Our plasma etcher for deep silicon etching needs a floor-standing 19-inch rack for its power supplies and control electronics.
It stands in the service corridor behind the clean room, and feeds and guards the process module.

1. Volume is 60 racks a year. Aim for USD 15,000 each, wired and tested, with at most USD 3,000 of special tooling in total.
2. The floor place is 700 mm wide and 1,000 mm deep. The rack rolls in through a 2,000 mm high doorway.
3. Mass is at most 210 kg before our generator and pump controller go in. It must stay upright at 10 degrees of tilt while being moved.
4. Once installed, it withstands a 250 N sideways push at the top. Floors are up to 10 mm out of level.
5. Units fit IEC 60297. On site we add an RF generator (4 U, 35 kg) and a half-rack turbo pump controller (window 206 x 130 mm, 4 kg).
6. Supply is 208 V, three phases, 50 A; load no line above 45 A. Three-phase loads: generator 8 A, two vacuum pumps 8 A and 3 A. At 208 V: pump controller 4 A, electronics 6 A, four 500 W chamber heaters. At 120 V: gauges 1 A, service 3 A. Also provide 230 V at 2 kVA and 0 to 30 V DC at 10 A.
7. A failed heater zone is exchanged from the front within 5 minutes.
8. An emergency stop, or opening the rear, cuts mains to the etcher. Power never returns by itself.
9. Water, air, vacuum and lid switches must permit the generator. Service staff may bypass the first three for 20 minutes at most, the lid never.
10. The main switch locks with everything shut. Pump cables stay plugged in during rear access. Any door opens at least 110 degrees.
11. The corridor is at 18 to 30 °C; air inside may be 5 K warmer. Any fans are vacuumed twice a year from the front.
12. The maker is a general equipment builder with machining, sheet metal, welding and wiring, and suppliers of castings, extrusions, mouldings, circuit boards, plating and paint.

## Design

## What the loads add up to

The three-phase loads take 8 + 8 + 3 = 19 A on every line. I order the two-pole branches so that the rest spreads evenly. The worst line then carries 19 + √(9.6² + 10² + 9.6 × 10) + 3 + 0.6 = 39.6 A. That suits a 63 A isolator, a 50 A leakage breaker, a 55 A contactor and 16 mm² wire.

The units need 30 U: distribution 4, heater subrack 7, fans 1, DC supply 2, interlocks 1, pump controller 4, generator bay 7, transformer 4. Covers, blanks and a vent bring this to 36 U, or 1,600 mm. The frame is 1,702 mm high and stands 100 mm off the floor.

## Four choices that shape the rack

| Question | Chosen | Rejected, and why |
|---|---|---|
| Frame | Folded 1.5 mm steel, about 1.7 kg/m | 40 x 40 x 2 tube: 2.4 kg/m, and it still needs ledges for panels. A special extrusion spends the tooling money |
| Rear | Two doors with the mains panel open between them | One full door: a 60 mm pump plug ends 33 mm beyond the door's outer face |
| Heaters | Four plug-in modules | One chassis: a single fault takes out all four zones |
| Fans | Drawer | Fixed tray: it must be unscrewed and unplugged for cleaning |

## A frame that also holds the skin

Two mitred end frames are joined by six depth rails and three bearers, all welded. The posts have a 40 mm face and a bevel 37 mm deep. Side panels lie flush between them, two a side, so that one person lifts about 5 kg. The 19-inch uprights are separate, of 2 mm galvanised steel, and are bolted in after painting. This keeps paint out of the square holes.

## Live parts behind, pumps still plugged in

Site power enters low at the rear and rises to the mains panel at mid height. The lower door ends at 1,047 mm and the upper one starts at 1,211 mm. The isolator knob and both pump sockets sit in the 164 mm between. A deep flange on each door reaches to within 3 mm of the panel.

Both door switches, the stop button and the etcher's own stop contacts lie in one two-channel loop. It drops the contactor ahead of every outgoing branch. Only the start button closes it again.

The interlock unit has a key and three toggles for water, air and vacuum, with a 15 minute limit. The lid has its own two-channel relay, with contacts in the generator's permit and in the gas valves' supply. No toggle reaches it.

## Heavy units low, on steel

- The transformer unit weighs 33 kg and slides in on two 3 mm angles. If only 100 mm of flange takes a side's 162 N, it sees 162 × 68 / (100 × 3² / 6) = 73 MPa.
- The generator stands on a shelf with 57 mm side flanges. At 400 N each flange sees 200 × 560 / 8 / (2 × 57² / 6) = 13 MPa. The flat sheet between them is softer.
- The pump controller sits in a folded cradle: 39 × 95 / (182 × 2² / 6) = 31 MPa at its root.

## Air goes up, fans come out

Three 120 mm fans under the subrack blow through the card decks and the distribution box, whose covers have 135 slots of 4 x 74, or 400 cm² each. Air leaves by the top rails. At an estimated 200 m³/h, 200 W of own heat warms it by 200 / (1.2 × 1,005 × 0.056) = 3 K. The generator and pump controller come on top: within 5 K, this flow takes only 1.2 × 1,005 × 0.056 × 5 − 200 = 138 W from both. That is 138 / (√3 × 208 × 8 + 208 × 4) = 3.7% of what they draw, and power electronics usually lose more. Unless cooling water takes the rest, they need a duct out of the rack or stronger fans, to be sized once their heat is known; the model has neither yet.

The drawer travels 225 mm. The fans' rear edges then stand 50 mm in front of the rack face.

## Standing still

The castors are 430 mm apart, with 28 mm of trail, so the tipping line can come within 187 mm of the middle. With the mass centre about 835 mm up, the rack tips at atan(187 / 835), about 12.6 degrees.

Four feet each have 15 mm of lift after they touch the floor. Two slotted brackets on the rear posts are let down after levelling and anchored with M10. On its feet, the rack's side tipping line lies about 185 mm from its mass centre. A 250 N push at 1.8 m then pulls about (250 × 1.8 − 1,619 × 0.185) / 0.6 = 250 N on the far anchor.

## Materials and processes at 60 a year

Even the commonest brackets run to only hundreds a year, so press tools don't pay. Nearly everything is laser cut and folded. This asks for one thickness per piece, relieved corners, and clinch nuts where sheet is too thin for threads.

| Family | Material | Process |
|---|---|---|
| Posts, rails, doors, roof, side panels | Steel DC01, 1.2 to 1.5 mm | Laser, brake, powder |
| Bearers, runners, anchor brackets, entry plate | Steel DC01, 3 mm | Laser, brake where folded; powder or zinc |
| Boxes, trays, inner brackets | Steel DC01, 1.2 to 2 mm | Laser, brake, zinc |
| Shelf, cradle, side panel hooks | Steel DC01, 2 mm | Laser, brake, powder |
| Uprights | Galvanised DX51D, 2 mm | Laser, brake |
| Rack panels, module faces, subrack cheeks, fan housing | Aluminium 5052, 2.5 to 3 mm | Laser, brake where folded, powder |
| Handles, pull tabs | Aluminium 6061 | Mill, tap, powder |
| Bow handles | Stainless 304 rod | Bend, tap |
| Backplane bar; earth bar; pillars | Aluminium 6061; copper; brass | Saw, drill and tap; pillars turned |
| Trim strips | PVC | Saw |
| Circuit boards | FR4 | Etch, place, solder |

Bought parts are the switchgear, terminals, relays, heater controllers, DC supply, transformer, fans, slides, connectors, glands, castors, feet, hinges and locks.

## Order of assembly

1. Press in clinch nuts, weld the frame, grind and coat.
2. Fit floor, castors, feet and raised anchor brackets.
3. Bolt in uprights, runners and struts, then the rear rails and cable hanger.
4. Build and wire each unit on the bench. Load from the transformer upward.
5. Fit entry plate and mains unit, then lay the looms.
6. Fit plain panels, side panels, doors and, last, the roof.

## Check against the brief

| Target | Verdict |
|---|---|
| 60 a year; USD 15,000; tooling USD 3,000 | Not costed: parts, labour, tests and any jigs are to be priced before release. Folded sheet, catalogue parts and no special tools serve it |
| 700 x 1,000 mm place | Met: 609 over side locks, 891 from front tie base to anchor brackets |
| 2,000 mm doorway | Met: 1,806 over roof screws |
| 210 kg | To be weighed: estimate 165 kg, possibly 185 kg with all wiring |
| 10 degrees of tilt | To be tested: about 12.6 by calculation |
| 250 N push | To be tested: about 250 N on the far anchor by calculation, and only when anchored |
| 10 mm out of level | Met: 15 mm |
| IEC 60297; generator; controller | Fit met: standard hole pattern, 206 x 130 window. Shelf, its brackets and the cradle to be load tested |
| 45 A a line, all outputs | Met: 39.6 A at most |
| Heater zone in 5 minutes | To be timed: two screws, two pull knobs, 160 mm of travel |
| Stop and no self-restart | Provided in the circuit; to be tested. Still open: if the only contactor welds shut, the stop can't cut the mains. It needs a second one in series, or a risk assessment that shows one is enough |
| Bypass 20 minutes, lid never | 15 minutes, lid hard-wired; to be tested |
| Lockable switch, pumps plugged in | Met: lockable knob and both sockets in the 164 mm between the shut doors |
| Doors 110 degrees | Met: 130 |
| 5 K | Missed so far: 3 K estimated without the generator and pump controller, which leaves 138 W for both; their heat is not yet known. Duct or stronger fans to be sized, then to be tested |
| Fans cleaned from the front | Met: 225 mm of travel brings them 50 mm clear of the rack face |

Weak spots, of which I accept all but the first:

- The front feet stand between the castors, so the rack is no steadier on its feet: unanchored, it tips at about 200 N at 1.5 m. It must be moved slowly and anchored before use. Safe moving and levelling is missed so far. The model still lacks removable outriggers, which it needs before release: they stay on until both anchors are tight, or the rack could fall on whoever moves or levels it. To take 250 N at 1.8 m, they must put the tipping line 250 × 1.8 / 1,619 = 0.278 m from the mass centre. Still to be worked out are their reach, their fixing to the frame, and how they follow the floor while the feet raise the rack by up to 15 mm.
- The transformer clears the panel above by only 4 mm.
- The DC supply hangs from its panel; 20 N on its rear end brings its hanger to an estimated 118 MPa, where DC01 may yield from 140 MPa.

Before release, please tell us how much heat your generator and pump controller give off to the air.

design.py (build123d, millimetres) builds the pieces and their assembly, and ends with product, the parts list, where each made piece names the folder of its shop programs. Its other words: bodies: what moves as one, the first standing still; joins: how the copies of a body hold; joints: a tree, each at 0 in the pose drawn; order: each copy with the way it comes from, and how far; show: about six seconds of the product at work; carries: the load of its use; yearly: how many are made in a year; spec: the ratings, loads, sizes and flows of such a product; drives: what moves each axis; tools: tool points with their payload; harnesses: wires and cables with their ends, holds and runs, cut to length. Part 1 of 6:

FILE: design.py
"""Power and electronics rack of a plasma etcher: a 36 U, 19 inch cabinet on castors."""

import math
from collections import defaultdict

from build123d import *


# ---- Rack faces to IEC 60297-3-100 ----
U, UNITS = 44.45, 36
PANEL_W, PANEL_T, PANEL_GAP = 482.6, 3, 0.8
HOLE_X, HOLE_STEP, SQUARE = 465.1 / 2, 15.875, 9.5
OPENING = 451
RACK_SLOT = (10.3, 6.8)
BAYS = {  # lowest unit, units high, height of the rack screws above and below the middle
    "distribution": (32, 4, 50.8), "subrack": (25, 7, 3 * U - HOLE_STEP), "fans": (24, 1, HOLE_STEP), "supply": (22, 2, 38.1),
    "upper blank": (21, 1, 0), "vent": (20, 1, HOLE_STEP), "middle blank": (19, 1, 0), "interlock": (18, 1, HOLE_STEP),
    "adapter": (14, 4, 50.8), "generator": (7, 4, 50.8), "cover": (5, 2, 38.1), "transformer": (1, 4, 50.8), "lower blank": (0, 1, 0),
    "mains": (20, 4, 50.8), "rear cover": (2, 3, U - HOLE_STEP), "entry": (0, 2, 38.1)}
REAR_BAYS = ("mains", "rear cover", "entry")

# ---- Fasteners ----
CLEAR = {2.9: 3.2, 3: 3.4, 4: 4.5, 5: 5.5, 6: 6.6, 10: 11, 12: 13.5}
PILOT = 2.3  # for 2.9 tapping screws
BOARD_HOLE = {2.5: 2.7, 3: 3.2, 4: 4.3}
BOLT_EDGE = 12  # from an M5 or M6 screw to the end of its flange
CLINCH = {3: (4.2, 6.3, 1.5), 4: (5.4, 7.9, 2), 5: (6.4, 8.7, 2), 6: (8.7, 11, 4)}  # shank, body, height
PAN = {2.5: (5, 2.1), 2.9: (5.5, 2.4), 3: (5.6, 2.4), 4: (8, 3.1), 5: (9.5, 3.7), 6: (12, 4.6)}  # head, height
NUT = {3: (5.5, 2.4), 4: (7, 3.2), 5: (8, 4.7), 6: (10, 5.2)}  # across flats, height
WASHER_T, TAP_DEPTH, TAP_LEAD, TAP_DRILL = 1.6, 10, 1.5, {3: 2.5, 4: 3.3, 5: 4.2}
BUSH_PLAY = 0.3  # of a threaded bush in its panel hole
LUG_T = 1  # of a ring terminal between two nuts
ROUND_SOCKET_D, RF_JACK_HOLE = 16, 16.2
GLANDS = {12: (15, 5.7), 16: (20, 8), 20: (24, 8.6), 25: (30, 12), 32: (36, 18), 40: (46, 22.5)}  # EN 62444: across flats, cable
SCREEN_CLIP_W, SCREEN_CLIP_T, SCREEN_CLIP_REACH = 10, 0.8, 10  # from its screw to the cable
MOUNT, MOUNT_H, POST_H, STUD_L, STUD_COLLAR = 19, 5, 16, 12, (12, 5)  # mounts and posts for cable ties, and M5 earth studs

# ---- Cabinet ----
WIDTH, DEPTH, HEIGHT, CLEARANCE = 600, 800, 1702, 100
MID_Z = CLEARANCE + HEIGHT / 2
RACK_Z = MID_Z - UNITS * U / 2
FRAME_T, THIN_T, THICK_T, HEAVY_T = 1.5, 1.2, 2, 3
POST_FACE, POST_DEPTH, POST_LIP = 40, 55, 14
BEVEL = (9, 37)  # across, deep
MITRE_NICK = 3  # open at the outer corner, filled by the weld
SIDE_L = DEPTH - 2 * POST_DEPTH
SKIRT_H, SKIRT_FLANGE, WAIST_H = 100, 26, 36
SKIRT_EDGE = HEIGHT / 2 - SKIRT_H  # from mid height
REBATE, LIP_H, LIP_BOLT = 15, 32, 18
LIP_X = WIDTH / 2 - REBATE - FRAME_T
LOUVRE, LOUVRE_PITCH, LOUVRES, GROUP_PITCH, GROUPS, LOUVRE_Z = (5, 44), 10, 7, 80, 8, 60
UPRIGHT_Y, UPRIGHT_DEPTH, UPRIGHT_L = DEPTH / 2 - 40, 65, 1612
SIDE_HOLE_Y, UPRIGHT_BOLT_Y = UPRIGHT_Y - 30, UPRIGHT_Y - 52
UPRIGHT_BOLTS = [s * z for s in (-1, 1) for z in (WAIST_H / 2 + LIP_BOLT, SKIRT_EDGE - LIP_BOLT)]
INNER_X = LIP_X - THICK_T
TRIM_X, TRIM = 246.2, (8.4, 4)
LID_W, LID_FLANGE, LID_SCREWS = WIDTH - 6, 14, [(x, y) for x in (-285, 285) for y in (-220, 0, 220)]
ROOF_L, FLOOR_L = SIDE_L - 2, 500
ENTRY_ROW = 20  # two rows in the entry plate
ENTRY_JACKS = [(105, ENTRY_ROW), (150, ENTRY_ROW)]
ENTRY_GLANDS = {  # size, x, y
    "site": (40, -155, 0), "electronics": (25, -100, ENTRY_ROW), "gauges": (25, -50, ENTRY_ROW), "valves": (25, 0, ENTRY_ROW), "motor": (20, 50, ENTRY_ROW),
    "heaters": (25, -75, -ENTRY_ROW), "DC": (16, -25, -ENTRY_ROW), "sensors": (20, 25, -ENTRY_ROW), "interlock": (16, 75, -ENTRY_ROW), "remote": (16, 125, -ENTRY_ROW),
    "stop": (12, 162, -ENTRY_ROW), "lid": (12, 195, -ENTRY_ROW)}
EMC_GLANDS, ENTRY_STUD_AT = ("motor", "sensors", "remote"), (195, ENTRY_ROW)  # these earth their cables' screens on the plate
BEARER_W, BEARER_H, BEARER_Y = 90, 28, 298
BEARER_Z = CLEARANCE + 2 * FRAME_T
CASTOR_X, CASTOR_HOLES, WHEEL_D, WHEEL_W, TRAIL = 215, 50, 75, 28, 28
CASTOR_TURNS = {(-1, -1): -90, (1, -1): 0, (-1, 1): 180, (1, 1): 180}
FOOT_X, FOOT_PAD, FOOT_LIFT, FOOT_PITCH = 110, 40, 12, 1.75  # the front feet, between the castors
REAR_FOOT_X, REAR_FOOT_Y, FOOT_BEARER, FOOT_NUT_ROOM = 260, 170, (50, 20), 26  # the rear feet stand at the sides
FOOT_H, WELD_NUT_H, FOOT_JACK = 148, 10, 15  # once on the floor, a foot raises its corner so far
ANCHOR_L, ANCHOR_H, ANCHOR_TOE, ANCHOR_HOLE_AT = 85, 185, 20, (-2, 65)  # brackets behind the rear posts, for M10 floor anchors
ANCHOR_X, ANCHOR_BOLT_Z = (WIDTH - POST_FACE) / 2, (140, 160)
STRUT_UNITS, STRUT_H, STRUT_FLANGE, STRUT_L, STRUT_PITCH, STRUT_HOLES = (14.5, 24.5, 31.5), 32, 15, SIDE_L - 4, 25, 23
STRUT_Z = [RACK_Z + u * U for u in STRUT_UNITS]
SIDE_GAP = 2
SIDE_W, SIDE_H = SIDE_L - 2 * SIDE_GAP, SKIRT_EDGE - WAIST_H / 2 - 2 * SIDE_GAP
SIDE_Z = [MID_Z + s * (WAIST_H / 2 + SIDE_GAP + SIDE_H / 2) for s in (-1, 1)]
SIDE_LOCK_Y = [strut + 30 - z for strut, z in zip(STRUT_Z[::2], SIDE_Z)]
SIDE_GRIP, LOCK_D, PAD_X = WIDTH / 2 - INNER_X + THICK_T, 16, 250
HOOK_Y, HOOK_W, HOOK_SEAT, HOOK_BITE, HOOK_PLAY = 200, 40, 22, 6.5, 1.2  # hooks at a side panel's foot, over the rail's lip
SIDE_TILT, SIDE_LIFT, PAD_INSET = 2, HOOK_BITE + 1, 8  # unlocked, a panel leans out on its pads and is lifted off
PULL_AT, PULL_CUT = (-75, -SIDE_H / 2 + 58), (46, 76)

# ---- Rear doors: the mains panel and its pump cables stay in the open between them ----
DOOR_W, DOOR_DEPTH, DOOR_GAP = 554, 15, 1.5
DOOR_Y = DEPTH / 2 + DOOR_GAP + DOOR_DEPTH
DOORS = {"rear door": (1495, 568), "lower door": (645, 804)}  # middle and height
SILL_X, SILL_GAP = 247, 3  # each door's flange reaches in to the mains panel
BUFFER_D, BUFFER_H, BUFFER_X, BUFFER_INSET = 14, 15.2, 10 - DOOR_W / 2, 100
HINGE_X, HINGE_OUT, HINGE_Z = -287, 20, {"rear door": (1255, 1640), "lower door": (310, 850)}
HINGE_FOOT_HOLES, HINGE_LEAF_HOLES, HINGE_REACH = 33, 13, 32
HINGE_SCREW_Z = [z + s * HINGE_FOOT_HOLES for pair in HINGE_Z.values() for z in pair for s in (-1, 1)]
DOOR_LOCK_X, DOOR_GRIP, CAM_T, CAM_SLOT_L, DOOR_SWING = 210, 36, 3, 90, 130
CLIP_X, CLIP_Z = 289, {-1: (480,), 1: (690, 520, 370, 210)}
GUARD_UNITS, GUARD_X, GUARD_HOLES, GUARD_EDGE = {"rear door": 26.5, "lower door": 16.5}, 212, 11, 10  # door switches
TIE_BASE_AT = (279.5, 692)
SIDE_STUDS_AT, FRAME_STUD_Y = ((-200, 885), (0, 1150)), 240  # y and height
DOOR_STUD_X, DOOR_STUD_Z = -215, {"rear door": 1555, "lower door": 800}
ROOF_STUD_AT, UPRIGHT_MOUNTS, RAIL_MOUNT_Y = (-170, 290), (870, 1086, 1625), 100  # for the earth leads
ENTRY_LEAD_X, ENTRY_LEAD_MOUNTS = 256, (940, 620, 300)
TIE_POSTS = {  # side, strut and y, by cable
    "DC": (-1, 0, 50), "heaters": (-1, 0, 75), "site": (-1, 0, 125), "primary": (-1, 0, 225), "secondary": (-1, 0, 250),
    "sensors": (1, 0, 50), "interlock": (1, 0, 75), "tray earth": (1, 0, 275), "remote": (1, 0, 250),
    "heaters high": (-1, 1, 75), "primary high": (-1, 1, 225), "secondary high": (-1, 1, 250), "rail earth": (-1, 1, 275), "sensors high": (1, 1, 50),
    "remote high": (1, 1, 250), "remote top": (1, 2, 250), "subrack earth": (-1, 2, -50),
    "stop": (1, 0, 125), "stop high": (1, 1, 125), "stop top": (1, 2, 125), "lid": (1, 0, 150), "lid high": (1, 1, 150)}
SHELF_MOUNTS = {  # side and y, by cable
    "DC": (-1, 90), "heaters": (-1, 115), "primary": (-1, 190), "secondary": (-1, 215),
    "sensors": (1, 50), "interlock": (1, 75), "valves": (1, 110), "gauges": (1, 180), "tray earth": (1, 215), "motor": (1, 20), "remote": (1, 245),
    "stop": (1, 134), "lid": (1, 156)}
SHELF_TIES = {  # x, y, heading and number of the cables that are tied through slots in the shelf until the generator goes in
    "inner RF coil": (-55, -178, 180, 3), "outer RF coil": (-55, -214, 180, 3), "inner power coil": (-65, 98, 0, 3), "outer power coil": (-65, 62, 0, 3),
    "RF leads": (195, -208, 185, 2), "pump cables": (88, -128, 250, 2), "corner": (-192, -225, 125, 2)}
SHELF_SLOT, SHELF_SLOT_PITCH = (10, 4), 12

# ---- Shelf and runners ----
SHELF_W, SHELF_L, SHELF_Y, SHELF_FLANGES = 438, 574, 16, (57, 16)
SHELF_Z = RACK_Z + BAYS["generator"][0] * U + PANEL_GAP / 2  # level with the lower edge of the generator's panel
SHELF_UNIT, SHELF_SCREW_Y, BRACKET_H, BRACKET_WEB = BAYS["generator"][0] - 1, 280, 64, 29
RF_PLUG_D, RF_PLUG_L, POWER_PLUG_H, CONTROL_PLUG_H, MOTOR_PLUG_D = 20, 42, 28, 16, 26
RUNNER_W, RUNNER_UNIT, RUNNER_WINDOW = 95, 2.5, (60, 28)

# ---- Boxes and rails behind the panels; rails to EN 60715, 35 x 7.5 ----
BOX_FLANGE, BOX_NUT_INSET, COVER_FLANGE, COVER_SCREW, COVER_INSET = 17, 9, 16, 10, 16
RAIL_H, RAIL_DEEP = 35, 7.5
POLE, NOSE_H, NOSE_Z, NOSE_PROUD, BREAKER_H, SHOULDER_Z = 18, 45, 62, 6, 81, 44  # DIN 43880
LEVER_PIVOT, LEVER_SWING = (0, -8, 58), 80
RAIL_Z = PANEL_T + NOSE_PROUD - NOSE_Z
STOP_W = 8
HANDLE_X, HANDLE_L, HANDLE_W, HANDLE_OUT, HANDLE_HOLES, HANDLE_CHAMFER, HANDLE_TAP = 221, 118, 10, 38, 51, 1, 12
HANDLE_GRIP, HANDLE_TAPER, HANDLE_R, FINGER_R = 11, 3, 7, 8

# ---- Distribution unit ----
PDU_BOX = (434, 170, 280)
PDU_SCREWS, PDU_HANDLE_Y = 64, -20
COVER_VENT, COVER_VENTS, COVER_VENT_PITCH = (4, 74), (45, 3), (9, 84)  # the fans' air passes up through the box
BREAKERS = {  # poles and lever
    **{f"Breaker {poles}P": (poles, f"Breaker lever {poles}P") for poles in (1, 2, 3)},
    **{f"{load} breaker": (poles, f"{load} breaker lever") for load, poles in (("Transformer", 2), ("Chamber pump", 3), ("Load lock pump", 3))}}
BRANCHES = {  # breaker and amps, from the left; the comb gives the poles L1, L2, L3 in turn, and this order loads the lines evenly
    "heaters A": ("Breaker 2P", 4.8), "transformer": ("Transformer breaker", 10.1), "electronics": ("Breaker 2P", 6), "heaters B": ("Breaker 2P", 4.8),
    "RF generator": ("Breaker 3P", 8), "DC supply": ("Breaker 2P", 2), "turbo pump": ("Breaker 2P", 4), "gauges": ("Breaker 1P", 1), "service": ("Breaker 1P", 3)}
BREAKER_POLES, BREAKERS_AT = [BREAKERS[piece][0] for piece, _ in BRANCHES.values()], (26, 7)
BREAKERS_W = sum(BREAKER_POLES) * POLE
START_AT, START_D = (-177, 49), 16
LAMPS_AT, LAMP_CUT = [(-177, 8), (-177, -27)], (12.5, 19)
BRIDGE_H, BRIDGE_FLANGE, BRIDGE_SCREWS = 60, 22, (18, 14)
BREAKER_RAIL_L, GEAR_RAIL_L, RAIL_END = 340, 272, 15
GEAR_RAIL_X, PDU_STUD_AT, LACING_BAR_AT, LACING_BAR_W = 36, (-108, -15), (-67, -105), 20
PDU_CONNECTORS = [("Feed inlet", -185, -38), ("Pump outlet", -135, -38), ("Branch outlet", -135, 38), ("Branch outlet", -185, 38)]
STOP_LOOP = ("stop", "lower door", "rear door", "etcher stop", "safe")  # the nets of each channel, ahead of and behind its four pairs of contacts
PDU_SOCKETS = [(piece, 202, 30 * (k - 2)) for k, piece in enumerate(["Stop loop socket"] * 4 + ["Control power socket"])]
PDU_RISER_X = 178  # the control loom, between the rail and the sockets
PDU_MOUNTS, WALL_MOUNT_AT = [(0, -72), (158, -72), (158, 72), (38, 72), (-78, 72)], (56, -110)
COMB_FEED, PUMP_COMB_FEED = -4 * POLE, 1.5 * POLE

# ---- Subrack ----
FACE_T, MODULE_PITCH, MODULE_GAP = 2.5, 69, 0.6
MODULE_X = [(k - 2.5) * MODULE_PITCH for k in range(6)]
MONITOR_SLOT, STOP_SLOT, HEATER_SLOTS = 0, 3, (1, 2, 4, 5)
SUBRACK_H, SUBRACK_X, SUBRACK_DEPTH, SUBRACK_HANDLE_Y = 7 * U - PANEL_GAP, 3 * MODULE_PITCH + MODULE_GAP / 2, 204, -89
MODULE_SCREW_Y, CARD_SCREW_Y = 146, 118
KNOB_D, KNOB_NECK, KNOB_H, KNOB_RIM, KNOB_STUD = 10, 5.5, 14, 4, 6  # pull knobs of a heater module
CARD, CARD_T, CARD_X, CARD_SETBACK = (160, 233.35), 1.6, -31, 2.5  # 6 U board to IEC 60297-3-101
CARD_HOLE_Y, CARD_HOLE_Z, CARD_BRACKET = 105, -14, (8, 21, 22)  # the bracket's toe, leg and height
DECK_Y, DECK_L, DECK_FLANGES, DECK_SCREW_Y, DECK_SCREW_SPAN = 123, 175.5, (22, 32), 136, 116
DECK_VENT, DECK_VENTS, DECK_VENT_PITCH, DECK_VENT_X, DECK_VENT_Y = (8, 62), 4, 12, 2, 35
GUIDE_L, GUIDE_PEGS, PEG_D = 120, 100, 4
BACKPLANE, BACKPLANE_Y, BACK_BAR, BACK_BAR_Y = (410, 154, 2), 76, 10, 6
H15_Y, H15_Z, H15_HOLES, H15_SCREW_X, H15_PINS_X = 66.7, 6.3, (88.9, 90), 156.4, 152.5  # card connector H15, IEC 60603-2: middle, fixings of plug and socket
H15_PIN_HOLE = 1.6
H15_PINS = {pin: (2.54 if pin % 4 else -2.54, (18 - pin) * 2.54) for pin in (4, 6, 8, 10, 12, 24, 26, 28, 30, 32)}  # those fitted: across, along
CONTROLLER_Y, CONTROLLER_CUT = 83, (45, 22.2)  # 1/32 DIN, IEC 61554
ROCKER_Y, ROCKER_CUT = -52, (21, 45)
MONITOR_SCREWS = [(s * x, y) for s in (-1, 1) for x, y in ((22.5, CARD_SCREW_Y), (27, 0), (22.5, -CARD_SCREW_Y))]
DISPLAY_Y, DISPLAY_CUT, SELECT_AT, SELECT_CUT = 98, (36, 15), (-12, -92), (9, 11)
MONITOR_BOARD, SPACER_L = (64, 244), 15
STOP_D, STOP_TRAVEL = 22, 5  # IEC 60947-5-1
BACK_Z, BACK_SCREW_PITCH, BACK_TIE_Y, BACK_STUD_AT, STOP_INLET_AT = -186, 130, -35, (-165, 60), (52, -70)  # the subrack's back
BACKPLANE_PLUGS, PLUG_ROOM = {"J5": (27, 15), "J6": (42, 15), "J7": (13, 11), "J8": (58, 11)}, 5
BACK_CLIP_AT = (123, BACK_TIE_Y)  # screw of the sensor loom's screen clip
BACK_STUDS = {"subrack": BACK_STUD_AT, "heaters": (60, 25)}

# ---- Connectors on the boards: middle of their pins ----
HEADERS = {"Heater board": {"J2": (124, -52), "J3": (116, 48)}, "Monitor board": {"J1": (0, -30)},
           "Backplane": {"J5": (-12, -48), "J6": (18, -22), "J7": (-92, 40), "J8": (113, 40), "J9": (-172, -40)},
           "Interlock board": {"J1": (118, 15), "J2": (118, -12), "J3": (24, -24)},
           "Fan board": {"J1": (117, 0), "J2": (-95, -8), "J3": (30, -8), "J4": (102, -8), "J5": (-47, -8), "J6": (77, -8)}}

# ---- Fan drawer ----
FAN_HOUSING_X, FAN_HOUSING_L = 205, 315
SLIDE_T, SLIDE_L, SLIDE_SCREWS, SLIDE_NOSE, DRAWER_TRAVEL = 12.7, 300, 90, 110, 225
DRAWER_W, DRAWER_L, DRAWER_H, DRAWER_FLOOR = 2 * (FAN_HOUSING_X - SLIDE_T), 230, 29, -13
FAN, FAN_T, FAN_HOLES, FAN_X, FAN_RPM = 120, 25, 105, (-124, 0, 124), 2600
TAB_X, TAB, TAB_R, TAB_CHAMFER, TAB_HOLES, TAB_TAP = 195, (13, 32, 18), 2, 1.5, 9, 9
GRILLE_RADII, GRILLE_SLOT, GRILLE_SPOKE = (57, 47, 37, 27), 7.5, 4
FAN_BOARD, FAN_BOARD_AT, FAN_GROMMET_X, GROMMET_D = (250, 32), (-15, 92), 165, 14
FAN_POSTS = [(x, y) for x in (-118, 0, 118) for y in (-11, 11)]
DRAWER_SCREWS = [(-182, 8), (182, 8)]
FAN_LAMPS_AT, FAN_LAMP_CUT = [(-23.5, -1), (1.5, -1)], (8.5, 20)
LAMP_NOTCH = (40, 5)  # through the pan's front flange and into its floor

# ---- Bench supply ----
SUPPLY_X, SUPPLY = -101.5, (219, 52, 260)
SUPPLY_SCREWS = [(-189, 36), (19, 36)]
SUPPLY_HOLES = [(x, z) for x in (-80, 80) for z in (-40, -180)]
HANGER_W, HANGER_L, HANGER_TOP, HANGER_EAR_X = 227, 195, 43, 30
HANGER_SIDE, HANGER_HEEL = 54, 12
BOW_X, BOW_D, BOW_HOLES, BOW_OUT, BOW_R = 220.5, 7, 35, 32, 11
READOUT_X, READOUT, KNOB_X, POST_X, POST_Y, SUPPLY_SWITCH_X, CONTROLS_Y = (-58, 7.5), (60, 25), (49, 71), 96, (6, -12), -101, -4

# ---- Vent, interlock unit, adapter ----
VENT_SLOT, VENT_PITCH, VENT_SLOTS = (4.6, 31), 10, 23
INTERLOCK_BOX, INTERLOCK_STUDS = (434, 40, 150), 9
KEY_X, KEY_D, TOGGLE_X, TOGGLE_D, PILOT_LAMP_X, PILOT_LAMP_D = -165, 16, (-125, -85, -45), 6, 181, 8
INTERLOCK_BOARD, INTERLOCK_BOARD_Y, STANDOFF_L = (260, 80), -10, 8
INTERLOCK_POSTS = [(x, y) for x in (-124, 0, 124) for y in (-34, 34)]
INTERLOCK_SOCKETS = {"Coil socket": (8, 165), "Etcher socket": (12, 195)}  # ways and x
WINDOW, WINDOW_Y, NOTCH, NOTCH_Y = (206, 130), 12, (226, 18), -20
CRADLE_SCREWS = [(x, y) for x in (-138, 138) for y in (-41, 59)]
CRADLE_W, CRADLE_L, CRADLE_FLANGE, YOKE, YOKE_GAP = 192, 190, 22, (300, 156), 232
CRADLE_POSTS = {"cradle": (-67, -85), "motor": (-67, -165)}  # y and z

# ---- Transformer unit ----
TRAY_SCREWS, EARTH_STUD_AT = [(x, -52) for x in (-149, -104, 104, 149)], (190, -43)
TRAY, TRAY_FLOOR = (430, 400, 55), -80
TRANSFORMER_HOLES = [(x, y) for x in (-75, 75) for y in (-80, 80)]

# ---- Rear: mains panel, terminal rail, bars ----
MAINS_BOX, MAINS_SCREW_X = (SHELF_W, 170, 125), (-116, 210)
MAINS_UNIT = BAYS["mains"][0] + BAYS["mains"][1] / 2
MAINS_BRACKET_HOLE = (0, SHELF_SCREW_Y - UPRIGHT_Y)  # two brackets hold the box while its panel is off
MAINS_GLAND_X = 188
MAINS_GLANDS = {"feed": (40, MAINS_GLAND_X, 56), "pumps": (32, MAINS_GLAND_X, 0), "mains": (40, MAINS_GLAND_X, -56)}
MAINS_BOLT_AT, MAINS_LOOP_TIES = (-185, -60), [(-12, -18), (-12, -44)]  # the ties of the sockets' service loops: y and z
SOCKETS_AT, SOCKET_CUT, SOCKET_HOLES = [(-175, 38), (-175, -38)], (28, 46), (32, 64)
SOCKET_H, INSERT_BACK, ROUND_SOCKET_H, ROUND_SOCKET_BACK = 26, -12, 13, -12
INSERT_WAYS = {4: 16, 6: 11, 10: 7}  # pitch of the contacts, by their number
ISOLATOR_X, ISOLATOR_D, ISOLATOR_HOLES = -54, 12, 36
MAINS_BREAKER_X, RCD_X = (36, 90), 165
MAINS_RAIL_X, MAINS_RAIL_L, MAINS_BRIDGE_H, MAINS_LEG_X = 56, 310, 50, MAINS_SCREW_X[0] - BRIDGE_SCREWS[1]
STAY_X, STAY_FLANGE, STAY_SCREWS = -97, 24, (14, 15)  # the stay behind the isolator
PUMP_AMPS = {"chamber pump": 8, "load lock pump": 3}
TERMINAL_Y, TERMINAL_Z, TERMINAL_PLATE_H, TERMINAL_RAIL_L = 185, STRUT_Z[2] + 14, 48, 480
LACING_Y, LACING_H, LACING_L = 68, 8, 450  # bar over the terminals
TERMINAL_BOLTS_Y, TIE_BAR_BOLTS_Y, TIE_BAR_Y = (200, 225), (50, 75), 99
TERMINAL_ROW = [("Lid relay", 1), ("Signal terminal", 7), ("Screen terminal", 1), ("Signal terminal", 3), ("Screen terminal", 1),
                ("Potential block", 2), ("Relay socket", 6), ("Control fuse terminal", 4), ("Fuse terminal", 2), ("Secondary fuse terminal", 1),
                ("Terminal", 19), ("Partition", 1), *[gear for count in (3, 4, 3) for gear in (("Earth terminal", count), ("Partition", 1))]]
GEAR_ROW = [("Earth terminal", 2), ("Main earth terminal", 1), ("Earth terminal", 1), ("Neutral terminal", 1), ("Contactor", 1), ("Fuse holder", 2),
            ("Control supply", 1), ("Safety relay", 1), ("Potential block", 2)]
GEAR = {  # width, height, level of the shoulder, wire entries side by side, their pitch
    "Earth terminal": (8.2, 56, 32, 1, 0), "Fuse holder": (17.5, 78, 40, 1, 0), "Potential block": (17.6, 56, 32, 4, 4.2), "Relay socket": (15.6, 80, 26, 3, 5), "Partition": (2, 60, 44, 0, 0),
    "Contactor": (54, 81, 66, 5, 10.4), "Safety relay": (45, 88, 96, 8, 5.2), "Control supply": (40, 90, 88, 4, 7.5), "Isolator": (64, 64, 44, 4, 15),
    "Lid relay": (22.5, 88, 96, 4, 5.2), **dict.fromkeys(("Terminal", "Signal terminal", "Screen terminal"), (5.2, 56, 32, 1, 0)),
    **dict.fromkeys(("Main earth terminal", "Neutral terminal"), (10.2, 56, 32, 1, 0)),
    **dict.fromkeys(("Fuse terminal", "Control fuse terminal", "Secondary fuse terminal"), (8.2, 76, 30, 1, 0))}
MAIN_ENTRY = 7.5  # takes 16 mm2
ENTRY_DROP, TWIN_DROP, COIL_DROP = 16, 32, 52  # of a wire entry under its shoulder; of the contactor's second entries and its coil's
POLE_DROP = 8  # of the entries of a relay's second pole
CROSS_BAR_UNITS, CROSS_BAR_H, CROSS_BAR_Y, TIE_PITCH, TIE_SLOTS, TIE_SLOT = (19.5, 28.5), 26, 225, 30, 17, (14, 9.5)
CROSS_BAR_Z = [RACK_Z + u * U for u in CROSS_BAR_UNITS]
BAR_FLANGE = 15  # along both edges of the tie bar, the cross bars and the hanger's beam
BAR_CLIPS = {"pump": (135, 180), "generator": (165, 0)}  # screen clips on the upper cross bar: x of the screw, and turn
HANK_X, HANK_Z, HANK_PITCH, HANK_ARMS, HANK_ARM = -42, 945, 13, (range(-2, 16), range(20, 25)), (28, 18)  # hanger for spare cable
HANK_SLOT, STEM_W, STEM_BOLT_X, BEAM_Y, BEAM_W = (12, 4), 44, (-12, 12), -65, 40  # a stem holds its rear, a beam its front
EARTH_BAR, EARTH_BOLT_X, EARTH_PITCH, EARTH_WAYS, PILLAR_D, PILLAR_L = (450, 20, 5), 210, 30, 12, 14, 20
EDGE_BREAK = 0.5


# ---- Features that many pieces share ----
def fold(points, t):
    """Section of a sheet that lies to the left of the line through the points; each bend has an inside radius of t."""
    line = [Vector(p) for p in points]
    ways = [(b - a).normalized() for a, b in zip(line, line[1:])]
    left = [Vector(-w.Y, w.X) for w in ways]
    other = [p + (a + b) * (t / (1 + a.dot(b))) for p, a, b in zip(line, left[:1] + left, left + left[-1:])]
    with BuildSketch() as section:
        Polygon(*line, *other[::-1], align=None)
        for p, q, a, b in zip(line[1:], other[1:], ways, ways[1:]):
            outer, inner = (p, q) if a.cross(b).Z > 0 else (q, p)
            fillet(section.vertices().sort_by_distance(inner)[0], t)
            fillet(section.vertices().sort_by_distance(outer)[0], 2 * t)
    return section.sketch


def channel(w, depth, t):
    """Section of a channel with its back on y = 0 and its flanges toward -y."""
    return fold([(w / 2, -depth), (w / 2, 0), (-w / 2, 0), (-w / 2, -depth)], t)


def tray(w, h, t, sides, ends):
    """A sheet with its outer face on z = 0 and four flanges toward -z, relieved at the corners."""
    relief = 2.5 * t
    extrude(Plane.XZ * channel(w, sides, t), h / 2 - relief, both=True)
    extrude(Plane.YZ * channel(h, ends, t), w / 2 - relief, both=True)


def pierce(points, d, plane=Plane.XY, depth=1000):
    """Round holes, so deep to both sides of the plane."""
    with BuildSketch(plane) as holes:
        with Locations(*points):
            Circle(d / 2)
    extrude(holes.sketch, depth, both=True, mode=Mode.SUBTRACT)


def blind_threads(points, d, depth):
    """Tapped holes, drilled on to clear the tap."""
    pierce(points, d, depth=depth)
    pierce(points, TAP_DRILL[d], depth=depth + TAP_LEAD)


def cut_out(points, size, plane=Plane.XY, depth=1000, r=0):
    """Rectangular openings, so deep to both sides of the plane."""
    with BuildSketch(plane) as openings:
        with Locations(*points):
            RectangleRounded(*size, r) if r else Rectangle(*size)
    extrude(openings.sketch, depth, both=True, mode=Mode.SUBTRACT)


def block(w, h, z0, z1, at=((0, 0),), r=0, mode=Mode.ADD):
    with BuildSketch(Plane.XY.offset(z0)) as plan:
        with Locations(*at):
            RectangleRounded(w, h, r) if r else Rectangle(w, h)
    extrude(plan.sketch, z1 - z0, mode=mode)


def disc(d, z0, z1, at=((0, 0),), plane=Plane.XY, mode=Mode.ADD):
    with BuildSketch(plane.offset(z0)) as plan:
        with Locations(*at):
            Circle(d / 2)
    extrude(plan.sketch, z1 - z0, mode=mode)


def hexagon(flats, z0, z1, mode=Mode.ADD):
    with BuildSketch(Plane.XY.offset(z0)) as plan:
        RegularPolygon(flats / 2, 6, major_radius=False)
    extrude(plan.sketch, z1 - z0, mode=mode)


def corners(w, h, x=0, y=0):
    return [(x + i * w / 2, y + j * h / 2) for i in (-1, 1) for j in (-1, 1)]


def row(count, pitch):
    return [(k - (count - 1) / 2) * pitch for k in range(count)]


def top_edges(piece):
    return piece.faces().sort_by(Axis.Z)[-1].outer_wire().edges()


def gland_holes(glands, z=0):
    for d, x, y in glands.values():
        pierce([(x, y)], d + BUSH_PLAY, Plane.XY.offset(z), PANEL_T)


def socket_screws(places):
    return [p for *_, x, y in places for p in corners(*SOCKET_HOLES, x, y)]


def rack_screws(bay):
    return [(x, y) for x in (-HOLE_X, HOLE_X) for y in sorted({-BAYS[bay][2], BAYS[bay][2]})]


def rack_face(bay):
    """Outline of a 19 inch panel with its fixing slots."""
    with BuildSketch() as face:
        RectangleRounded(PANEL_W, BAYS[bay][1] * U - PANEL_GAP, 1)
        with Locations(*rack_screws(bay)):
            SlotOverall(*RACK_SLOT, mode=Mode.SUBTRACT)
    return face.sketch


# ---- Cabinet ----
BEVEL_PLANE = Plane(origin=(POST_FACE, 0, 0), x_dir=(*BEVEL, 0), z_dir=(BEVEL[1], -BEVEL[0], 0))
BEVEL_L = math.hypot(*BEVEL)


def frame_member(length):
    """One side of an end frame: x across its face from the outside, y into the cabinet; mitred, with all cuts square to the sheet."""
    inner, end = POST_FACE + BEVEL[0], length / 2
    bend = 2 * FRAME_T * math.tan(math.atan2(BEVEL[1], BEVEL[0]) / 2)
    knee = end - POST_FACE - bend * BEVEL[0] / BEVEL_L
    extrude(fold([(POST_LIP, POST_DEPTH), (0, POST_DEPTH), (0, 0), (POST_FACE, 0), (inner, BEVEL[1])], FRAME_T), end, both=True)
    flat = POST_FACE - 2 * FRAME_T
    mitre = [(-1, end + 1), (-1, end - MITRE_NICK), (MITRE_NICK, end - MITRE_NICK), (flat, end - flat), (flat, knee), (inner + 1, knee), (inner + 1, end + 1)]
    slope = [(bend, knee), (2 * BEVEL_L, end - inner - BEVEL[0]), (2 * BEVEL_L, knee)]
    for plane, outline, depth in ((Plane.XZ, mitre, POST_DEPTH), (BEVEL_PLANE, slope, 2 * FRAME_T)):
        with BuildSketch(plane) as cut:
            Polygon(*outline, align=None)
            Polygon(*[(x, -y) for x, y in outline[::-1]], align=None)
        extrude(cut.sketch, depth, both=True, mode=Mode.SUBTRACT)


def make_front_post():
    with BuildPart() as post:
        frame_member(HEIGHT)
    return post.part


def make_hinge_post():
    with BuildPart() as post:
        frame_member(HEIGHT)
        pierce([(WIDTH / 2 + HINGE_X, MID_Z - z) for z in HINGE_SCREW_Z], CLINCH[4][0], Plane.XZ, FRAME_T)
        pierce([(WIDTH / 2 - ANCHOR_X, MID_Z - z) for z in ANCHOR_BOLT_Z], CLINCH[6][0], Plane.XZ, FRAME_T)
    return post.part


def make_latch_post():
    with BuildPart() as post:
        frame_member(HEIGHT)
        behind = DOOR_GRIP - DOOR_GAP - DOOR_DEPTH - FRAME_T * BEVEL[0] / BEVEL_L
        slots = [(behind * BEVEL_L / BEVEL[1] + CAM_T + 1, z - MID_Z) for z, _ in DOORS.values()]
        cut_out(slots, (2 * CAM_T + 2, CAM_SLOT_L), BEVEL_PLANE, 2 * FRAME_T)  # take the doors' cams
        pierce([(WIDTH / 2 - ANCHOR_X, z - MID_Z) for z in ANCHOR_BOLT_Z], CLINCH[6][0], Plane.XZ, FRAME_T)
    return post.part


def make_frame_head():
    with BuildPart() as head:
        frame_member(WIDTH)
    return head.part


def make_vented_rail():
    """Top and bottom depth member: outer face on x = 0, z = 0 at the side panel's edge."""
    top, back = SKIRT_H - FRAME_T, -REBATE
    with BuildPart() as rail:
        extrude(Plane.XZ * fold([(back, -LIP_H), (back, 0), (0, 0), (0, top), (-SKIRT_FLANGE, top)], FRAME_T), SIDE_L / 2, both=True)
        with BuildSketch(Plane.YZ):
            with Locations(*[(y, LOUVRE_Z) for y in row(GROUPS, GROUP_PITCH)]), GridLocations(LOUVRE_PITCH, 0, LOUVRES, 1):
                Rectangle(*LOUVRE)
        extrude(amount=-FRAME_T, mode=Mode.SUBTRACT)
        pierce([(s * UPRIGHT_BOLT_Y, -LIP_BOLT) for s in (-1, 1)], CLINCH[6][0], Plane.YZ)
        pierce([(x - WIDTH / 2, y) for x, y in LID_SCREWS if x > 0], CLINCH[5][0], Plane.XY.offset(top), FRAME_T)
    return rail.part


def make_waist_rail():
    half, back = WAIST_H / 2, -REBATE
    with BuildPart() as rail:
        extrude(Plane.XZ * fold([(back, -half - LIP_H), (back, -half), (0, -half), (0, half), (back, half), (back, half + LIP_H)], FRAME_T), SIDE_L / 2, both=True)
        pierce(corners(2 * UPRIGHT_BOLT_Y, WAIST_H + 2 * LIP_BOLT) + [(s * BEAM_Y, -half - LIP_BOLT) for s in (-1, 1)], CLINCH[6][0], Plane.YZ)
    return rail.part


def make_castor_bearer():
    with BuildPart() as bearer:
        extrude(Plane.YZ * channel(BEARER_W, BEARER_H, HEAVY_T), LID_W / 2 - 1, both=True)
        pierce([p for s in (-1, 1) for p in corners(CASTOR_HOLES, CASTOR_HOLES, s * CASTOR_X)], CLINCH[6][0])
        pierce([(-FOOT_X, 0), (FOOT_X, 0)], CLEAR[12])
    return bearer.part


def make_foot_bearer():
    with BuildPart() as bearer:
        extrude(Plane.YZ * channel(*FOOT_BEARER, HEAVY_T), LID_W / 2 - 1, both=True)
        pierce([(-REAR_FOOT_X, 0), (REAR_FOOT_X, 0)], CLEAR[12])
    return bearer.part


def make_anchor_bracket():
    """A gusset with one flange on the post, y = 0, and one for the floor, z = 0. Its slot lets it down once the rack is levelled."""
    half, relief = POST_FACE / 2, 2.5 * HEAVY_T
    low, high = ANCHOR_BOLT_Z[0] - FOOT_LIFT, ANCHOR_BOLT_Z[1] + FOOT_JACK
    with BuildPart() as bracket:
        angle = fold([(-half, 0), (half, 0), (half, ANCHOR_TOE)], HEAVY_T)
        extrude(Plane.XY.offset(relief) * angle, ANCHOR_H - relief, dir=(0, 0, 1))
        extrude(Plane.XZ.offset(-relief) * angle, ANCHOR_L - relief, dir=(0, 1, 0))
        with BuildSketch(Plane.YZ.offset(half - HEAVY_T)):
            Polygon((relief, relief), (ANCHOR_L, relief), (ANCHOR_L, ANCHOR_TOE), (ANCHOR_TOE, ANCHOR_H), (relief, ANCHOR_H), align=None)
        extrude(amount=HEAVY_T)
        with BuildSketch(Plane.XZ), Locations((0, (low + high) / 2)):
            SlotCenterToCenter(high - low, CLEAR[6], rotation=90)
        extrude(amount=-HEAVY_T, mode=Mode.SUBTRACT)
        pierce([ANCHOR_HOLE_AT], CLEAR[10])
    return bracket.part


def lid(length):
    """Roof or floor sheet, stiffened at both ends by flanges that stop short of the side rails."""
    extrude(Plane.YZ * channel(length, LID_FLANGE, FRAME_T), LID_W / 2, both=True)
    cut_out(corners(LID_W, length), (2 * SKIRT_FLANGE, 5 * FRAME_T))
    pierce(LID_SCREWS, CLEAR[5])


def make_roof():
    with BuildPart() as roof:
        lid(ROOF_L)
    return roof.part


def make_floor():
    with BuildPart() as floor:
        lid(FLOOR_L)
        pierce([(-REAR_FOOT_X, REAR_FOOT_Y), (REAR_FOOT_X, REAR_FOOT_Y)], FOOT_NUT_ROOM)
    return floor.part


def make_entry_plate():
    """Rear panel under the doors: the cables leave level, with room to turn down to the floor. Its outside looks to -z."""
    with BuildPart() as plate:
        extrude(rack_face("entry"), PANEL_T)
        gland_holes(ENTRY_GLANDS)
        pierce(ENTRY_JACKS, RF_JACK_HOLE)
        pierce([ENTRY_STUD_AT], 5)
    return plate.part


def make_upright():
    """19 inch mounting angle: x as in the rack, y back from its face, z from mid height."""
    with BuildPart() as upright:
        extrude(fold([(OPENING / 2, 0), (LIP_X, 0), (LIP_X, UPRIGHT_DEPTH)], THICK_T), UPRIGHT_L / 2, both=True)
        cut_out([(HOLE_X, z + step) for z in row(UNITS, U) for step in row(3, HOLE_STEP)], (SQUARE, SQUARE), Plane.XZ, THICK_T)
        cut_out([(UPRIGHT_Y - SIDE_HOLE_Y, z) for z in row(UNITS, U)], (SQUARE, SQUARE), Plane.YZ)
        pierce([(UPRIGHT_Y - UPRIGHT_BOLT_Y, z) for z in UPRIGHT_BOLTS], CLEAR[6], Plane.YZ)
    return upright.part


def make_trim_strip():
    with BuildPart() as strip:
        block(*TRIM, -UNITS * U / 2, UNITS * U / 2, r=1)
    return strip.part


def make_depth_strut():
    """Angle between a front and a rear upright; its web is the keeper of a side panel's cam."""
    with BuildPart() as strut:
        extrude(Plane.YZ * fold([(-STRUT_H / 2, STRUT_FLANGE), (-STRUT_H / 2, 0), (STRUT_H / 2, 0)], THICK_T), STRUT_L / 2, both=True)
        pierce([(-SIDE_HOLE_Y, 0), (SIDE_HOLE_Y, 0)], CLEAR[6])
        pierce([(x, 0) for x in row(STRUT_HOLES, STRUT_PITCH)], CLEAR[5])
    return strut.part


def make_runner():
    """Support angle under the transformer's tray. Each end hangs on a screw, y = 0, and shares the upright's lowest bolt."""
    middle = BAYS["transformer"][0] + BAYS["transformer"][1] / 2
    heel, edge = (middle - RUNNER_UNIT) * U + TRAY_FLOOR - HEAVY_T, (UNITS / 2 - RUNNER_UNIT) * U - SKIRT_EDGE
    with BuildPart() as runner:
        extrude(Plane.YZ * fold([(heel, RUNNER_W), (heel, 0), (BOLT_EDGE, 0)], HEAVY_T), STRUT_L / 2, both=True)
        pierce([(s * x, y) for s in (-1, 1) for x, y in ((SIDE_HOLE_Y, 0), (UPRIGHT_BOLT_Y, edge + LIP_BOLT))], CLEAR[6])
        cut_out([(s * HOOK_Y, edge + LIP_H + THICK_T) for s in (-1, 1)], RUNNER_WINDOW, r=HEAVY_T)  # room for the side panel's hooks
    return runner.part


def make_lower_side_panel():
    with BuildPart() as panel:
        tray(SIDE_W, SIDE_H, THIN_T, REBATE, REBATE)
        pierce([(0, SIDE_LOCK_Y[0])], LOCK_D + BUSH_PLAY)
    return panel.part


def make_upper_side_panel():
    with BuildPart() as panel:
        tray(SIDE_W, SIDE_H, THIN_T, REBATE, REBATE)
        pierce([(0, SIDE_LOCK_Y[1])], LOCK_D + BUSH_PLAY)
        cut_out([PULL_AT], PULL_CUT)
    return panel.part


def make_panel_hook():
    """Its seat lies on z = 0, inside the panel; y = 0 on the edge of the rail's lip."""
    back = THIN_T - REBATE - FRAME_T - HOOK_PLAY - THICK_T
    over = HOOK_PLAY + THICK_T
    with BuildPart() as hook:
        extrude(Plane.YZ * fold([(-HOOK_BITE, back), (over, back), (over, -THICK_T), (HOOK_SEAT, -THICK_T)], THICK_T), HOOK_W / 2, both=True)
    return hook.part


def hinge_holes(name):
    return [(-HINGE_X - HINGE_REACH, z - DOORS[name][0] + s * HINGE_LEAF_HOLES) for z in HINGE_Z[name] for s in (-1, 1)]


def door_leaf(name, edge):
    """The flange at its upper edge (1) or its lower one (-1) runs on between the posts' bevels."""
    high, deep, root = DOORS[name][1], DOOR_Y - UPRIGHT_Y - PANEL_T - SILL_GAP, SILL_X + BEVEL[0]
    tray(DOOR_W, high, FRAME_T, DOOR_DEPTH, DOOR_DEPTH)
    with BuildSketch(Plane.XZ.offset(-edge * (high - FRAME_T) / 2)) as sill:
        Polygon((-SILL_X, -deep), (SILL_X, -deep), (root, -DOOR_DEPTH), (-root, -DOOR_DEPTH), align=None)
    extrude(sill.sketch, FRAME_T / 2, both=True)
    pierce([(-DOOR_LOCK_X, 0)], LOCK_D + BUSH_PLAY)
    pierce(hinge_holes(name), CLINCH[4][0])


def make_rear_door():
    with BuildPart() as door:
        door_leaf("rear door", -1)
    return door.part


def make_lower_door():
    with BuildPart() as door:
        door_leaf("lower door", 1)
    return door.part


def make_door_switch_plate():
    with BuildPart() as plate:
        block(PANEL_W / 2 - GUARD_X + GUARD_EDGE, U - PANEL_GAP, 0, PANEL_T, at=[((GUARD_X - PANEL_W / 2 + GUARD_EDGE) / 2, 0)], r=2)
        pierce([(GUARD_X - HOLE_X, s * HOLE_STEP) for s in (-1, 1)], CLEAR[6])
        pierce([(0, s * GUARD_HOLES) for s in (-1, 1)], CLINCH[4][0])
    return plate.part


def make_shelf():
    """Its side flanges run forward as ears to the front brackets."""
    screws = [(s * SHELF_SCREW_Y - SHELF_Y, RACK_Z + SHELF_UNIT * U - SHELF_Z) for s in (-1, 1)]
    with BuildPart() as shelf:
        tray(SHELF_W, SHELF_L, THICK_T, *SHELF_FLANGES)
        block(THICK_T, 4 * BOLT_EDGE, -SHELF_FLANGES[0], screws[0][1] + 2 * BOLT_EDGE, at=[(x, screws[0][0] + BOLT_EDGE) for x in row(2, SHELF_W - THICK_T)])
        pierce(screws, CLINCH[6][0], Plane.YZ)
        with BuildSketch():
            for x, y, angle, count in SHELF_TIES.values():
                with Locations(Pos(x, y - SHELF_Y) * Rot(0, 0, angle)), GridLocations(0, SHELF_SLOT_PITCH, 1, count + 1):
                    Rectangle(*SHELF_SLOT)
        extrude(amount=-THICK_T, mode=Mode.SUBTRACT)
    return shelf.part


def make_shelf_bracket():
    """Z bracket from an upright's side flange, on z = 0, to the side of the shelf or the mains box."""
    reach, screw = INNER_X - SHELF_W / 2 - THICK_T, SIDE_HOLE_Y - SHELF_SCREW_Y
    with BuildPart() as bracket:
        extrude(Plane.XZ * fold([(-BOLT_EDGE, 0), (BRACKET_WEB, 0), (BRACKET_WEB, reach), (screw + BOLT_EDGE, reach)], THICK_T), BRACKET_H / 2, both=True)
        pierce([(0, -U / 2), (0, U / 2), (screw, 0)], CLEAR[6])
    return bracket.part


def make_terminal_plate():
    window = LACING_Y - (LACING_H + TERMINAL_PLATE_H) / 2
    with BuildPart() as plate:
        extrude(Plane.XZ * channel(2 * (INNER_X - THICK_T), TERMINAL_BOLTS_Y[1] - TERMINAL_Y + BOLT_EDGE, THICK_T), TERMINAL_PLATE_H / 2, both=True)
        pierce([(STRUT_Z[2] - TERMINAL_Z, TERMINAL_Y - y) for y in TERMINAL_BOLTS_Y], CLINCH[5][0], Plane.YZ)
        block(LACING_L + LACING_H, LACING_Y + LACING_H, -THICK_T, 0, at=[(0, LACING_Y / 2)], r=3)
        cut_out([(x, (TERMINAL_PLATE_H + window) / 2) for x in row(2, LACING_L / 2)], (LACING_L / 2 - LACING_H, window), r=3)
        pierce(rail_holes(TERMINAL_RAIL_L), CLINCH[4][0])
    return plate.part


def make_tie_bar():
    """Takes the cables' weight off the distribution unit's connectors."""
    with BuildPart() as bar:
        tray(2 * (INNER_X - THICK_T), CROSS_BAR_H, THICK_T, TIE_BAR_Y - TIE_BAR_BOLTS_Y[0] + BOLT_EDGE, BAR_FLANGE)
        pierce([(0, y - TIE_BAR_Y) for y in TIE_BAR_BOLTS_Y], CLINCH[5][0], Plane.YZ)
        cut_out([(x, 0) for x in row(TIE_SLOTS, TIE_PITCH)], TIE_SLOT)
    return bar.part

def make_cross_bar():
    """Slotted channel between the rear uprights, for cable ties and the earth bar; its arms widen to take two screws."""
    screw, top, relief = CROSS_BAR_Y - SIDE_HOLE_Y, CROSS_BAR_H / 2, 2.5 * THICK_T
    with BuildPart() as bar:
        tray(2 * INNER_X, CROSS_BAR_H, THICK_T, BAR_FLANGE, BAR_FLANGE)
        with BuildSketch(Plane.YZ.offset(-INNER_X), Plane.YZ.offset(INNER_X - THICK_T)):
            Polygon((-top, screw - BOLT_EDGE), (top + U, screw - BOLT_EDGE), (top + U, screw + BOLT_EDGE), (top - relief, -BAR_FLANGE), (relief - top, -BAR_FLANGE), align=None)
        extrude(amount=THICK_T)
        pierce([(0, screw), (U, screw)], CLEAR[6], Plane.YZ)
        pierce([(-EARTH_BOLT_X, 0), (EARTH_BOLT_X, 0)], CLEAR[6])
        pierce([(x, 0) for x in STEM_BOLT_X], CLINCH[5][0])
        pierce([(x, 0) for x, _ in BAR_CLIPS.values()], CLINCH[3][0])
        cut_out([(x, 0) for x in row(TIE_SLOTS, TIE_PITCH) if abs(x) not in (0, EARTH_BOLT_X)], TIE_SLOT)
    return bar.part


def make_hank_hanger():
    """Slotted channel, with a tongue that lies on the beam; its top on z = 0, y as in the rack."""
    slots, relief = [HANK_PITCH * (k - 0.5) for arm in HANK_ARMS for k in (*arm, arm.stop)], 2.5 * THICK_T
    front = BEAM_Y + BEAM_W / 2 + THICK_T
    with BuildPart() as hanger:
        extrude(Plane.XZ.offset(-front) * channel(*HANK_ARM, THICK_T), slots[-1] + relief - front, dir=(0, 1, 0))
        block(HANK_ARM[0] - 2 * relief, BEAM_W, -THICK_T, 0, at=[(0, BEAM_Y + BEAM_W / 2 - BOLT_EDGE)], r=THICK_T)
        cut_out([(0, y) for y in slots], HANK_SLOT)
        pierce([(0, BEAM_Y), (0, CROSS_BAR_Y + BOLT_EDGE)], CLEAR[5])
    return hanger.part


def make_hanger_stem():
    """Axes as in the rack, from the middle of the lower cross bar's face."""
    seat, half, top = HANK_Z - CROSS_BAR_Z[0], HANK_ARM[0] / 2, CROSS_BAR_H / 2
    knee = seat + BOLT_EDGE
    with BuildPart() as stem:
        extrude(Plane.YZ.offset(HANK_X) * fold([(-THICK_T, knee), (-THICK_T, seat), (2 * BOLT_EDGE, seat)], THICK_T), half, both=True)
        with BuildSketch(Plane.XZ):
            Polygon((HANK_X - half, knee), (HANK_X + half, knee), (STEM_W / 2, -top), (STEM_W / 2, top), (-STEM_W / 2, top), (-STEM_W / 2, -top), align=None)
        extrude(amount=THICK_T)
        pierce([(x, 0) for x in STEM_BOLT_X], CLEAR[5], Plane.XZ)
        pierce([(HANK_X, BOLT_EDGE)], CLINCH[5][0])
    return stem.part


def make_hanger_beam():
    """Between the lower lips of the waist rails."""
    screw = MID_Z - WAIST_H / 2 - LIP_BOLT - HANK_Z + THICK_T
    with BuildPart() as beam:
        tray(2 * LIP_X, BEAM_W, THICK_T, BOLT_EDGE - screw, BAR_FLANGE)
        pierce([(0, screw)], CLEAR[6], Plane.YZ)
        pierce([(HANK_X, 0)], CLINCH[5][0])
    return beam.part


def make_earth_bar():
    with BuildPart() as bar:
        block(*EARTH_BAR[:2], 0, EARTH_BAR[2])
        pierce([(-EARTH_BOLT_X, 0), (EARTH_BOLT_X, 0)], CLEAR[6])
        pierce([(x, 0) for x in row(EARTH_WAYS, EARTH_PITCH)], 5)  # tapped M5
    return bar.part


def make_earth_pillar():
    with BuildPart() as pillar:
        disc(PILLAR_D, 0, PILLAR_L)
        chamfer(pillar.edges().filter_by(GeomType.CIRCLE), EDGE_BREAK)
        pierce([(0, 0)], CLEAR[6])
    return pillar.part


# ---- Rack units: x to the right, y up, z out of the rack from the uprights' face ----
def rail_holes(length, x=0, y=0):
    return [(x + s * (length / 2 - RAIL_END), y) for s in (-1, 0, 1)]


def box_fixings(size, y):
    return [(s * (size[0] / 2 - BOX_NUT_INSET), h) for s in (-1, 1) for h in sorted({-y, y})]


def cover_screws(size):
    """Where the covers' screws stand in a box's side walls: y, z."""
    return corners(size[1] - 2 * COVER_SCREW, size[2] - 2 * COVER_INSET, 0, -size[2] / 2)


def box_wall(size):
    """Sides and back of a box in one strip, with flanges turned in behind the panel."""
    x, h, d = size[0] / 2, size[1], size[2]
    extrude(Plane.XZ * fold([(BOX_FLANGE - x, 0), (-x, 0), (-x, -d), (x, -d), (x, 0), (x - BOX_FLANGE, 0)], THIN_T), h / 2, both=True)
    pierce(cover_screws(size), CLEAR[2.9], Plane.YZ)


def box_cover(size):
    """Top or bottom of a box; its flanges lie inside the walls."""
    extrude(Plane.XZ * channel(size[0] - 2 * THIN_T, COVER_FLANGE, THIN_T), size[2] / 2 - 2 * THIN_T - 0.1, both=True)
    pierce([(s * (size[2] / 2 - COVER_INSET), -COVER_SCREW) for s in (-1, 1)], PILOT, Plane.YZ)


def handle_holes(y):
    return corners(2 * HANDLE_X, 2 * HANDLE_HOLES, 0, y)


def handle_outline():
    end, room, leg = HANDLE_L / 2, HANDLE_OUT - HANDLE_GRIP, HANDLE_L - 2 * HANDLE_HOLES
    with BuildSketch() as side:
        Polygon((-end, 0), (end, 0), (end - HANDLE_TAPER, HANDLE_OUT), (HANDLE_TAPER - end, HANDLE_OUT), align=None)
        Rectangle(HANDLE_L - 2 * leg, 2 * room, mode=Mode.SUBTRACT)
        fillet(side.vertices().group_by(Axis.Y)[1], FINGER_R)
        fillet(side.vertices().group_by(Axis.Y)[-1], HANDLE_R)
    return side.sketch


def make_handle():
    with BuildPart() as handle:
        extrude(Plane.YZ * handle_outline(), HANDLE_W / 2, both=True)
        chamfer([e for f in handle.faces().filter_by(Axis.X) for e in f.edges()], HANDLE_CHAMFER)
        blind_threads([(0, -HANDLE_HOLES), (0, HANDLE_HOLES)], 4, HANDLE_TAP)
    return handle.part


BRIDGE_Z = RAIL_Z - RAIL_DEEP
BRIDGE_HOLES = [(BREAKERS_AT[1] + s * BRIDGE_SCREWS[0], BRIDGE_Z - BRIDGE_SCREWS[1]) for s in (-1, 1)]
MAINS_BRIDGE_HOLES = [(s * BRIDGE_SCREWS[0], BRIDGE_Z + BRIDGE_SCREWS[1]) for s in (-1, 1)]
STAY_HEAD, STAY_FOOT = ([(STAY_X + side * STAY_SCREWS[0], s * STAY_SCREWS[1]) for s in (-1, 1)] for side in (-1, 1))
LACING_BAR_HOLE = (LACING_BAR_AT[0] + BRIDGE_SCREWS[1], LACING_BAR_AT[1])


def make_distribution_panel():
    with BuildPart() as panel:
        extrude(rack_face("distribution"), PANEL_T)
        cut_out([BREAKERS_AT], (BREAKERS_W + 2, NOSE_H + 2))
        cut_out(LAMPS_AT, LAMP_CUT)
        pierce([START_AT], START_D + BUSH_PLAY)
        pierce(box_fixings(PDU_BOX, PDU_SCREWS), CLEAR[3])
        pierce(handle_holes(PDU_HANDLE_Y), CLEAR[4])
    return panel.part


def make_distribution_box():
    with BuildPart() as box:
        box_wall(PDU_BOX)
        back = Plane.XY.offset(-PDU_BOX[2])
        pierce(box_fixings(PDU_BOX, PDU_SCREWS), CLINCH[3][0], depth=THIN_T)
        pierce(rail_holes(GEAR_RAIL_L, GEAR_RAIL_X), CLINCH[4][0], back, THIN_T)
        cut_out([(x, y) for _, x, y in PDU_CONNECTORS], SOCKET_CUT, back, THIN_T, r=2)
        pierce(socket_screws(PDU_CONNECTORS), CLINCH[3][0], back, THIN_T)
        pierce([(x, y) for _, x, y in PDU_SOCKETS], ROUND_SOCKET_D + BUSH_PLAY, back, THIN_T)
        pierce([PDU_STUD_AT], 5, back, THIN_T)
        pierce([*BRIDGE_HOLES, LACING_BAR_HOLE], CLEAR[2.9], Plane.YZ)
    return box.part
